We need a practice wafer for people who set up wafer probers and dicing saws. Today they learn on scrapped production wafers, which are scarce and never alike. I want a patterned 150 mm silicon wafer, undiced, covered in dies that can be probed before and after sawing. They needn't compute anything. Plan on 20,000 a year, at under €45 each to make. We're a silicon crystal and coating shop, not a chip fab: no coat of ours comes out thinner than 5 µm, or 8 µm if it's metal.

It goes through standard SEMI M1 equipment: 150 ± 0.2 mm across, one 57.5 mm flat, 0.675 ± 0.020 mm thick including anything on it. Grips touch the outer 0.5 mm of the front. Chucks pull on the back at 0.7 bar and want no more than 0.04 mm of bow. With the flat towards you, the saws and probers are set to a die pitch of 5.92 mm across and 5.78 mm up, with a lane crossing 3.7 mm left of centre and 0.2 mm above it. The blade is 0.03 mm wide and can run 0.05 mm off line. I want at least 380 whole dies, none within 3 mm of the edge. Needles need a level spot 0.15 mm across.

Each die must test on its own, and a saw chip that reaches 0.25 mm into a die has to show up at the needles. Cameras should see something like a real chip: a border, two big blocks along the top, logic below and a small block at lower left. Users will bake it at 350 °C in vacuum. Somebody will also press a thumb on the middle while it hangs by its rim, so allow 15 N there.

The designer's answer:

**What the equipment fixes**

The outline is given: a 150 mm round with one 57.5 mm flat, which puts the flat √(75² − 28.75²) = 69.27 mm from the centre. The die pitch and the position of the lanes are given too. I can choose what makes a die, how thick the silicon is under it, and where the pattern stops.

Four loads matter: 15 N on the middle with the rim held, chuck suction on the back, the pull of the coatings, which bows the slice, and the 350 °C bake.

**Making a die without a chip fab**

We can't make transistors, and the brief doesn't need them. A needle can check whether a conductor is whole and whether it leaks to its neighbour, so each die gets two separate aluminium tracks with a pad at each end.

The other way to show a pattern is to cut it into the silicon. That gives nothing to probe, and it weakens the slice. A lane only 0.1 mm deep would raise the bending stress by (0.6625/0.5625)² = 1.39 times, before counting the notch. So both faces stay uncut and the pattern is all film, on the front only. The back is bare, plane silicon for the chuck.

Aluminium laid straight on silicon would join every die through the slice. An insulator goes down first, then metal, then a cover over the metal that leaves only the pads open.

**Fitting thick films into a 40 µm window**

The standard allows 0.655 to 0.695 mm, and both the bare rim and the top of the films must lie inside that. The films are 5 µm of insulator and a 20 µm cover, which buries the 8 µm metal under 12 µm. That makes 25 µm in all, and no coat is thinner than we can lay: 5 µm, or 8 µm for metal.

Silicon at the nominal 0.675 mm would put the top at 0.700 mm, which is out. I centre the pair instead, with silicon at 0.6625 mm and the top at 0.6875 mm. A band of ±0.007 mm on the silicon then gives 0.6555 to 0.6945 mm.

A second wiring level would look more like a real chip. It needs at least another 5 µm of insulator and 8 µm of metal, so the films would reach 38 µm and leave the silicon ±1 µm. One slice may already vary by 8 µm. It would also add two masked coats to the cost. One level it is.

**Keeping the slice flat**

Film stress bends the slice. For silicon of 180 GPa biaxial modulus, bow = 3 × (stress × film thickness) × 75² / (180,000 × 0.6625²), or 0.21 mm for each N/mm of film pull. A full sheet of 8 µm aluminium at an assumed 100 MPa pulls 0.8 N/mm and bows the wafer 0.17 mm, four times the limit. So the blocks of the chip are outlined by narrow tracks and not filled with metal. Tracks 0.04 mm wide, with their pads, cover about 7% of the face and pull 0.056 N/mm.

The insulator and cover are low-stress polyimide. At an assumed 5 MPa and about 10 µm average thickness they add 0.05 N/mm, for an estimated total of 0.023 mm. A glass coat of 5 µm that held 100 MPa would alone give 0.11 mm. Polyimide is cured at 400 °C, above the users' bake, where an ordinary epoxy would break down.

The cover also follows the tracks in strips. Over a single track the strip is 0.2 mm wide at its foot and 0.14 mm at the top, because a printed edge slopes.

**Two tracks that draw a chip**

The outer track runs round the die, 2.75 mm from its middle at the sides and 2.65 mm at top and bottom. A chip from the saw has cut right through it once it is 0.155 mm past the lane edge at the sides, or 0.185 mm at top and bottom. The track is 22.4 mm long, so its resistance is 2.7e-8 × 0.0224 / (40e-6 × 8e-6) = 1.9 ohm.

The inner track draws the floor plan. It goes round inside the border, across the die under the two large blocks, up between them, down a spur in the logic and round the small block at lower left. Where it must go out and back, the two runs lie 0.06 mm apart under one strip of cover. It is 39.2 mm long, or 3.3 ohm.

The four pads stand in one row along the inside of the bottom border, 0.4 mm between centres, so one small needle group reaches them. Each has a level top about 0.18 mm across. The middle two belong to the outer track, whose ends run in to them only 0.06 mm apart. If those two pads lay out in the border, a chip at or between them need not break the track, and 0.6 mm of the bottom edge would go unwatched.

**Lanes and the die map**

Each whole die stands on its own island of insulator, 5.77 by 5.63 mm, which leaves lanes of bare silicon 0.15 mm wide. The blade at its worst reaches 0.015 + 0.05 = 0.065 mm from the lane's middle, inside the 0.075 mm half-width, so it doesn't drag through polyimide between dies. The crystal is (100) silicon with the flat along <110>. Cracks tend to follow the lanes, because these run parallel and square to the flat.

The map is 24 by 24 sites in fields of 3 by 4. The corner fields are left out, since no whole die would fit in them. There are 422 whole dies. Others are cut off by the rim and are scrap. One more whole die would fit at the upper right, but on the smallest wafer it would be 74.9 − 71.902 = 2.998 mm from the edge, 2 µm too near. Its metal is screened off. Its cover can't be, since polyimide that isn't exposed stays, as it does over the corner fields, and would close the lanes. So the cover there is exposed all over and washed away, which leaves a bare island of insulator with open lanes.

**A rim that can be handled**

Whole dies stay inside a radius of 72 mm. A band of cover runs on to 72.5 mm and seals the track ends of the cut dies. The insulator carries on to 73.6 mm, so the cover's edge always lands on insulator. Along the flat the two films stop 1.5 mm and 1 mm short.

The silicon edge is rounded to 0.3 mm on both faces, flat included, against chipping. That leaves a land of 0.06 mm between the two rounds.

**From crystal to box**

The slice is sawn from the crystal, edge-ground, lapped on both faces to 0.6875 mm, and polished by 12.5 µm a side to remove lapping damage. After cleaning come insulator, metal and cover, with the polyimide cured at 400 °C, then a last clean and a probe test.

The whole dies alone carry 422 × 61.6 mm = 26 m of track. At 20,000 wafers a year that can't be drawn line by line, so a stepper prints each film through a mask, one field of 12 dies at a time. There are no bought components and nothing to assemble. The finished wafer weighs about 27 g.

**Check against the brief**

- Outline: met, 150 ± 0.2 mm with a 57.5 mm flat.
- Thickness: met at nominal film thickness, 0.6555 to 0.6945 mm. A slice at the top of its band leaves only 0.5 µm for film error, so finished wafers must be measured over the films, and the silicon's band narrowed if the films vary by more.
- Grip zone: met, 1 mm of bare front at the flat and 1.4 mm elsewhere, where the grips take 0.5 mm.
- Back and bow: the back is bare and plane, so a flat chuck supports it against the 0.7 bar. Bow is estimated at 0.023 mm from assumed stresses and capped at 0.03 mm, under the 0.04 mm that chucks allow; to be tested. The bare slice's own bow can add to the estimate and has only 0.007 mm left under the cap, so a limit for it must be set before coating.
- Pitch, map and blade: met between dies, with 0.01 mm a side left for placing the masks. At the ends of its cut the blade still crosses polyimide, with up to about 5 mm of full cover at the right. That wear on the blade stays open: either the lanes must be carried on through the films at the rim, or the buyer must be asked whether the saws can take it.
- Whole dies: the count is met, 422 where 380 are asked. The 3 mm margin is met before any mask error: on the smallest wafer the nearest die is 74.9 − 71.849 = 3.05 mm from the edge. Whether the map lands within 0.05 mm of the wafer's centre must still be checked.
- Needle spots: met, about 0.18 mm against the 0.15 mm needed.
- Each die on its own: met by layout, before and after sawing, since no track crosses a lane; leakage to be tested.
- Saw chips: met by layout for a half-round chip. The track lies within 0.25 mm of the lane all round, but for the 0.06 mm between its ends. A chip there is sure to cut one end if it is 0.06 + 2 × 0.04 = 0.14 mm wide at a depth of 0.185 mm, and a half-round chip 0.25 mm deep is 2 × √(0.25² − 0.185²) = 0.34 mm wide at that depth. A narrow splinter could still pass between the ends; whether the saw makes any, and whether the metal parts cleanly with the silicon, is to be tested by sawing.
- Chip-like look: the blocks are outlined; camera contrast is to be tested.
- 350 °C in vacuum: cured at 400 °C; outgassing to be tested.
- 15 N on the middle: for a thumb pad taken as 5 mm in radius, 1.5 × 15/(π × 0.6625²) × (1.28 × ln(75/5) + 1) = 73 MPa, against roughly 300 MPa for polished silicon. To be tested, since strength depends on the finish.
- €45: not costed. One wiring level, one mask per film and an uncut slice serve it, but whether they bring it under the limit isn't shown: slice, coats, masks and probe test must be priced before release.
- 20,000 a year: printing 12 dies at a time suits it; line capacity is to be tested.

design.py (build123d, millimetres) builds the pieces and their assembly, and ends with product, the parts list, where each made piece names the folder of its shop programs. Its other words: bodies: what moves as one, the first standing still; order: each copy with the way it comes from, and how far; yearly: how many are made in a year; spec: the ratings, loads, sizes and flows of such a product; tolerances: datums, sizes and fits that matter, by piece.

FILE: design.py
from math import atan2, degrees, hypot, sqrt

from build123d import *
from build123d.topology.shape_core import SkipClean


INSULATOR = 0.005  # low-stress polyimide between the silicon and all metal
METAL = 0.008  # aluminium tracks and pads
COVER, COVER_FLANK = 0.02, 0.03  # the same polyimide, which buries the tracks, and its sloping edge

# Substrate: an uncut slice with a bare back; rim, flat and back mate as "wafer 150" (SEMI M1)
DIAMETER = 150
FLAT_LENGTH = 57.5
THICKNESS = 0.675  # midway between the bare silicon and the top of the films
THICKNESS_BAND = 0.007  # keeps both within the standard's 0.02
THICKNESS_VARIATION, BOW = 0.008, 0.03  # at most, over one wafer
DIAMETER_BAND = 0.2
EDGE_RADIUS = 0.3  # rounded against chipping
RADIUS = DIAMETER / 2
FLAT_DISTANCE = sqrt(RADIUS**2 - (FLAT_LENGTH / 2) ** 2)
SUBSTRATE = THICKNESS - (INSULATOR + COVER) / 2
TOP = SUBSTRATE + INSULATOR + COVER

# Where the films end, from the round edge and from the flat
BEAD_LINE, FLAT_BEAD_LINE = 1.4, 1  # the insulator
RIM, FLAT_RIM = 2.5, 1.5  # the cover
SEAL = 0.5  # band of cover over the track ends of the dies that the rim cuts off
EDGE_MARGIN = 3  # from the dies to the edge of the smallest wafer; a whole site that comes nearer stays blank

# Die map: stepper fields of 3 x 4 dies, of which the four at the corners stay blank
PITCH_X, PITCH_Y = 5.92, 5.78
LANE = 0.15  # scribe lane of level, bare silicon
MAP_X, MAP_Y = -3.7, 0.2  # the lane crossing in the middle of the map
COLUMNS, ROWS = 24, 24
FIELD_COLUMNS, FIELD_ROWS = 3, 4
DIE_X, DIE_Y = PITCH_X - LANE, PITCH_Y - LANE
MAP_BARS = [(columns * PITCH_X + LANE, rows * PITCH_Y + LANE)  # the map is a cross, with a whole lane round it
            for columns, rows in ((COLUMNS, ROWS - 2 * FIELD_ROWS), (COLUMNS - 2 * FIELD_COLUMNS, ROWS))]

# Floor plan of a die, from its middle to the middle of each wiring channel
BORDER = 0.5  # width of the pad border
BORDER_X, BORDER_Y = 2.6, 2.5
BUS_Y = 0.65
SPUR_X, SPUR_END = 1.35, -1.8
ROM_LEFT, ROM_RIGHT, ROM_TOP = -1.9, -0.8, -0.5

# Circuit of a die: two tracks from pad to pad, probed for continuity and for leakage between them; no transistors
TRACK, SHEATH = 0.04, 0.2  # width of the metal, and of the cover over it
PAD, PAD_PITCH = SHEATH, 0.4  # a level square of open metal at each end of a track
TWIN = 0.05  # inside the border a track runs out and back under one strip of cover, so far from its middle
RUN = (BORDER - SHEATH) / 2
OUTER_X, OUTER_Y = BORDER_X + RUN, BORDER_Y + RUN
INNER_X, INNER_Y = BORDER_X - RUN, BORDER_Y - RUN
BUS_LOW, BUS_HIGH, BUS_END = BUS_Y - TWIN, BUS_Y + TWIN, 2 * TWIN - INNER_X
DECODER_END = BUS_HIGH + 2 * TWIN
PADS_X = ROM_RIGHT + 1.5 * PAD_PITCH  # the middle of the row of four pads
TRACKS = [
    # Round the die's edge, where a saw crack breaks it
    [(PADS_X + PAD_PITCH / 2, -INNER_Y), (PADS_X + TWIN, -INNER_Y), (PADS_X + TWIN, -OUTER_Y),  # one end runs in
     (OUTER_X, -OUTER_Y), (OUTER_X, OUTER_Y), (-OUTER_X, OUTER_Y), (-OUTER_X, -OUTER_Y),
     (PADS_X - TWIN, -OUTER_Y), (PADS_X - TWIN, -INNER_Y), (PADS_X - PAD_PITCH / 2, -INNER_Y)],  # the other, beside it
    # Round the blocks
    [(ROM_RIGHT + 3 * PAD_PITCH, -INNER_Y), (INNER_X, -INNER_Y), (INNER_X, BUS_LOW),
     (SPUR_X + TWIN, BUS_LOW), (SPUR_X + TWIN, SPUR_END), (SPUR_X - TWIN, SPUR_END), (SPUR_X - TWIN, BUS_LOW),  # spur
     (BUS_END, BUS_LOW), (BUS_END, BUS_HIGH), (INNER_X, BUS_HIGH), (INNER_X, INNER_Y),  # bus
     (TWIN, INNER_Y), (TWIN, DECODER_END), (-TWIN, DECODER_END), (-TWIN, INNER_Y),  # between the two large arrays
     (-INNER_X, INNER_Y), (-INNER_X, -INNER_Y),
     (ROM_LEFT, -INNER_Y), (ROM_LEFT, ROM_TOP), (ROM_RIGHT, ROM_TOP), (ROM_RIGHT, -INNER_Y)],  # small array
]
PADS = [track[end] for track in TRACKS for end in (0, -1)]

FRONT = Plane.XY.offset(SUBSTRATE)
WIRING = FRONT.offset(INSULATOR)
COVER_TAPER = degrees(atan2(COVER_FLANK, COVER))


def outline(rim, flat_rim):
    """The wafer's outline, set in by so much round the edge and along the flat."""
    with BuildSketch() as disc:
        Circle(RADIUS - rim)
        split(bisect_by=Plane.XZ.offset(FLAT_DISTANCE - flat_rim), keep=Keep.BOTTOM)
    return disc.sketch


def die_sites():
    """The middle of each die that is exposed and lies inside the seal, whole or in part."""
    sites = []
    for column in range(COLUMNS):
        for row in range(ROWS):
            x = MAP_X + (column - (COLUMNS - 1) / 2) * PITCH_X
            y = MAP_Y + (row - (ROWS - 1) / 2) * PITCH_Y
            exposed = FIELD_COLUMNS <= column < COLUMNS - FIELD_COLUMNS or FIELD_ROWS <= row < ROWS - FIELD_ROWS
            if exposed and hypot(abs(x) - BORDER_X, abs(y) - BORDER_Y) < RADIUS - RIM - SEAL:
                sites.append((x, y))
    return sites


def is_whole(x, y):
    inside_rim = hypot(abs(x) + DIE_X / 2, abs(y) + DIE_Y / 2) < RADIUS - RIM - SEAL
    return inside_rim and DIE_Y / 2 - y < FLAT_DISTANCE - FLAT_RIM - SEAL


def is_blank(x, y):
    """Whether a whole site comes too near the edge of the smallest wafer."""
    return hypot(abs(x) + DIE_X / 2, abs(y) + DIE_Y / 2) > RADIUS - DIAMETER_BAND / 2 - EDGE_MARGIN


def die_films(cover, tracks=TRACKS):
    """One die: its own island of insulator, the covered tracks and the open pads."""
    with BuildPart() as die:
        with BuildSketch(FRONT):
            Rectangle(DIE_X, DIE_Y)
        extrude(amount=INSULATOR)
        for track in tracks:
            for (x0, y0), (x1, y1) in zip(track, track[1:]):
                with BuildSketch(WIRING), Locations(((x0 + x1) / 2, (y0 + y1) / 2)):
                    Rectangle(abs(x1 - x0) + SHEATH, abs(y1 - y0) + SHEATH)
                extrude(amount=cover, taper=COVER_TAPER)
        with BuildSketch(WIRING.offset(METAL)), Locations(PADS):
            Rectangle(PAD, PAD)
        extrude(amount=cover, mode=Mode.SUBTRACT)
    return die.part


def with_films(disc, cover=COVER):
    """A slice of the crystal with the films standing on its front."""
    with BuildPart() as inside_seal:
        extrude(outline(RIM + SEAL, FLAT_RIM + SEAL), 2 * THICKNESS)

    with BuildPart() as die_map:
        with BuildSketch(), Locations((MAP_X, MAP_Y)):
            for bar in MAP_BARS:
                Rectangle(*bar)
        extrude(amount=2 * THICKNESS)
        add(inside_seal.part, mode=Mode.INTERSECT)

    with BuildPart() as margin:
        with BuildSketch(FRONT):
            add(outline(BEAD_LINE, FLAT_BEAD_LINE))
        extrude(amount=INSULATOR)
        with BuildSketch(WIRING):
            add(outline(RIM, FLAT_RIM))
        extrude(amount=cover, taper=COVER_TAPER)
        add(die_map.part, mode=Mode.SUBTRACT)

    die = die_films(cover)
    blank = die_films(cover, tracks=[])  # the island of insulator alone
    with SkipClean():
        dies = [Pos(site) * (blank if is_blank(*site) else die) if is_whole(*site)
                else Pos(site) * die & inside_seal.part for site in die_sites()]
        return disc.fuse(margin.part, *dies, glue=True)


def make_wafer():
    with BuildPart() as disc:
        extrude(outline(0, 0), SUBSTRATE)
        fillet(disc.edges().filter_by(Plane.XY), EDGE_RADIUS)
    return with_films(disc.part)


if __name__ == "__main__":
    assembly = Compound(children=[
        Location((0, 0, 0)) * make_wafer(),  # Wafer-1
    ])

product = {
    "name": "Patterned 150 mm silicon wafer",
    "yearly": 20000,
    "pieces": {"Wafer": {"folder": "wafer",
                         "material": "crystal silicon",  # boron-doped (100), flat along <110>
                         "finish": "gold-tinted film"}},  # amber polyimide over the mirror of the silicon; no gold metal
    "bodies": {"wafer": ["Wafer-1"]},
    "order": [{"put": ["Wafer-1"]}],
    "spec": {"mates": [["Wafer-1", "wafer 150"]], "wafer": DIAMETER, "vacuum": ["Wafer-1"], "bake_c": 400, "grams": 27.2,
             "size": [DIAMETER, RADIUS + FLAT_DISTANCE, TOP], "thickness_variation": THICKNESS_VARIATION, "bow": BOW},
    "tolerances": {"Wafer": {"datums": [[0, 0, 0], [0, -FLAT_DISTANCE, SUBSTRATE / 2]],
                             "features": [{"at": [0, RADIUS, SUBSTRATE / 2], "size": [-DIAMETER_BAND, DIAMETER_BAND]},
                                          {"at": [0, RADIUS - BEAD_LINE / 2, SUBSTRATE], "place": THICKNESS_BAND},
                                          {"at": [MAP_X, MAP_Y, SUBSTRATE], "place": THICKNESS_BAND}]}},
}
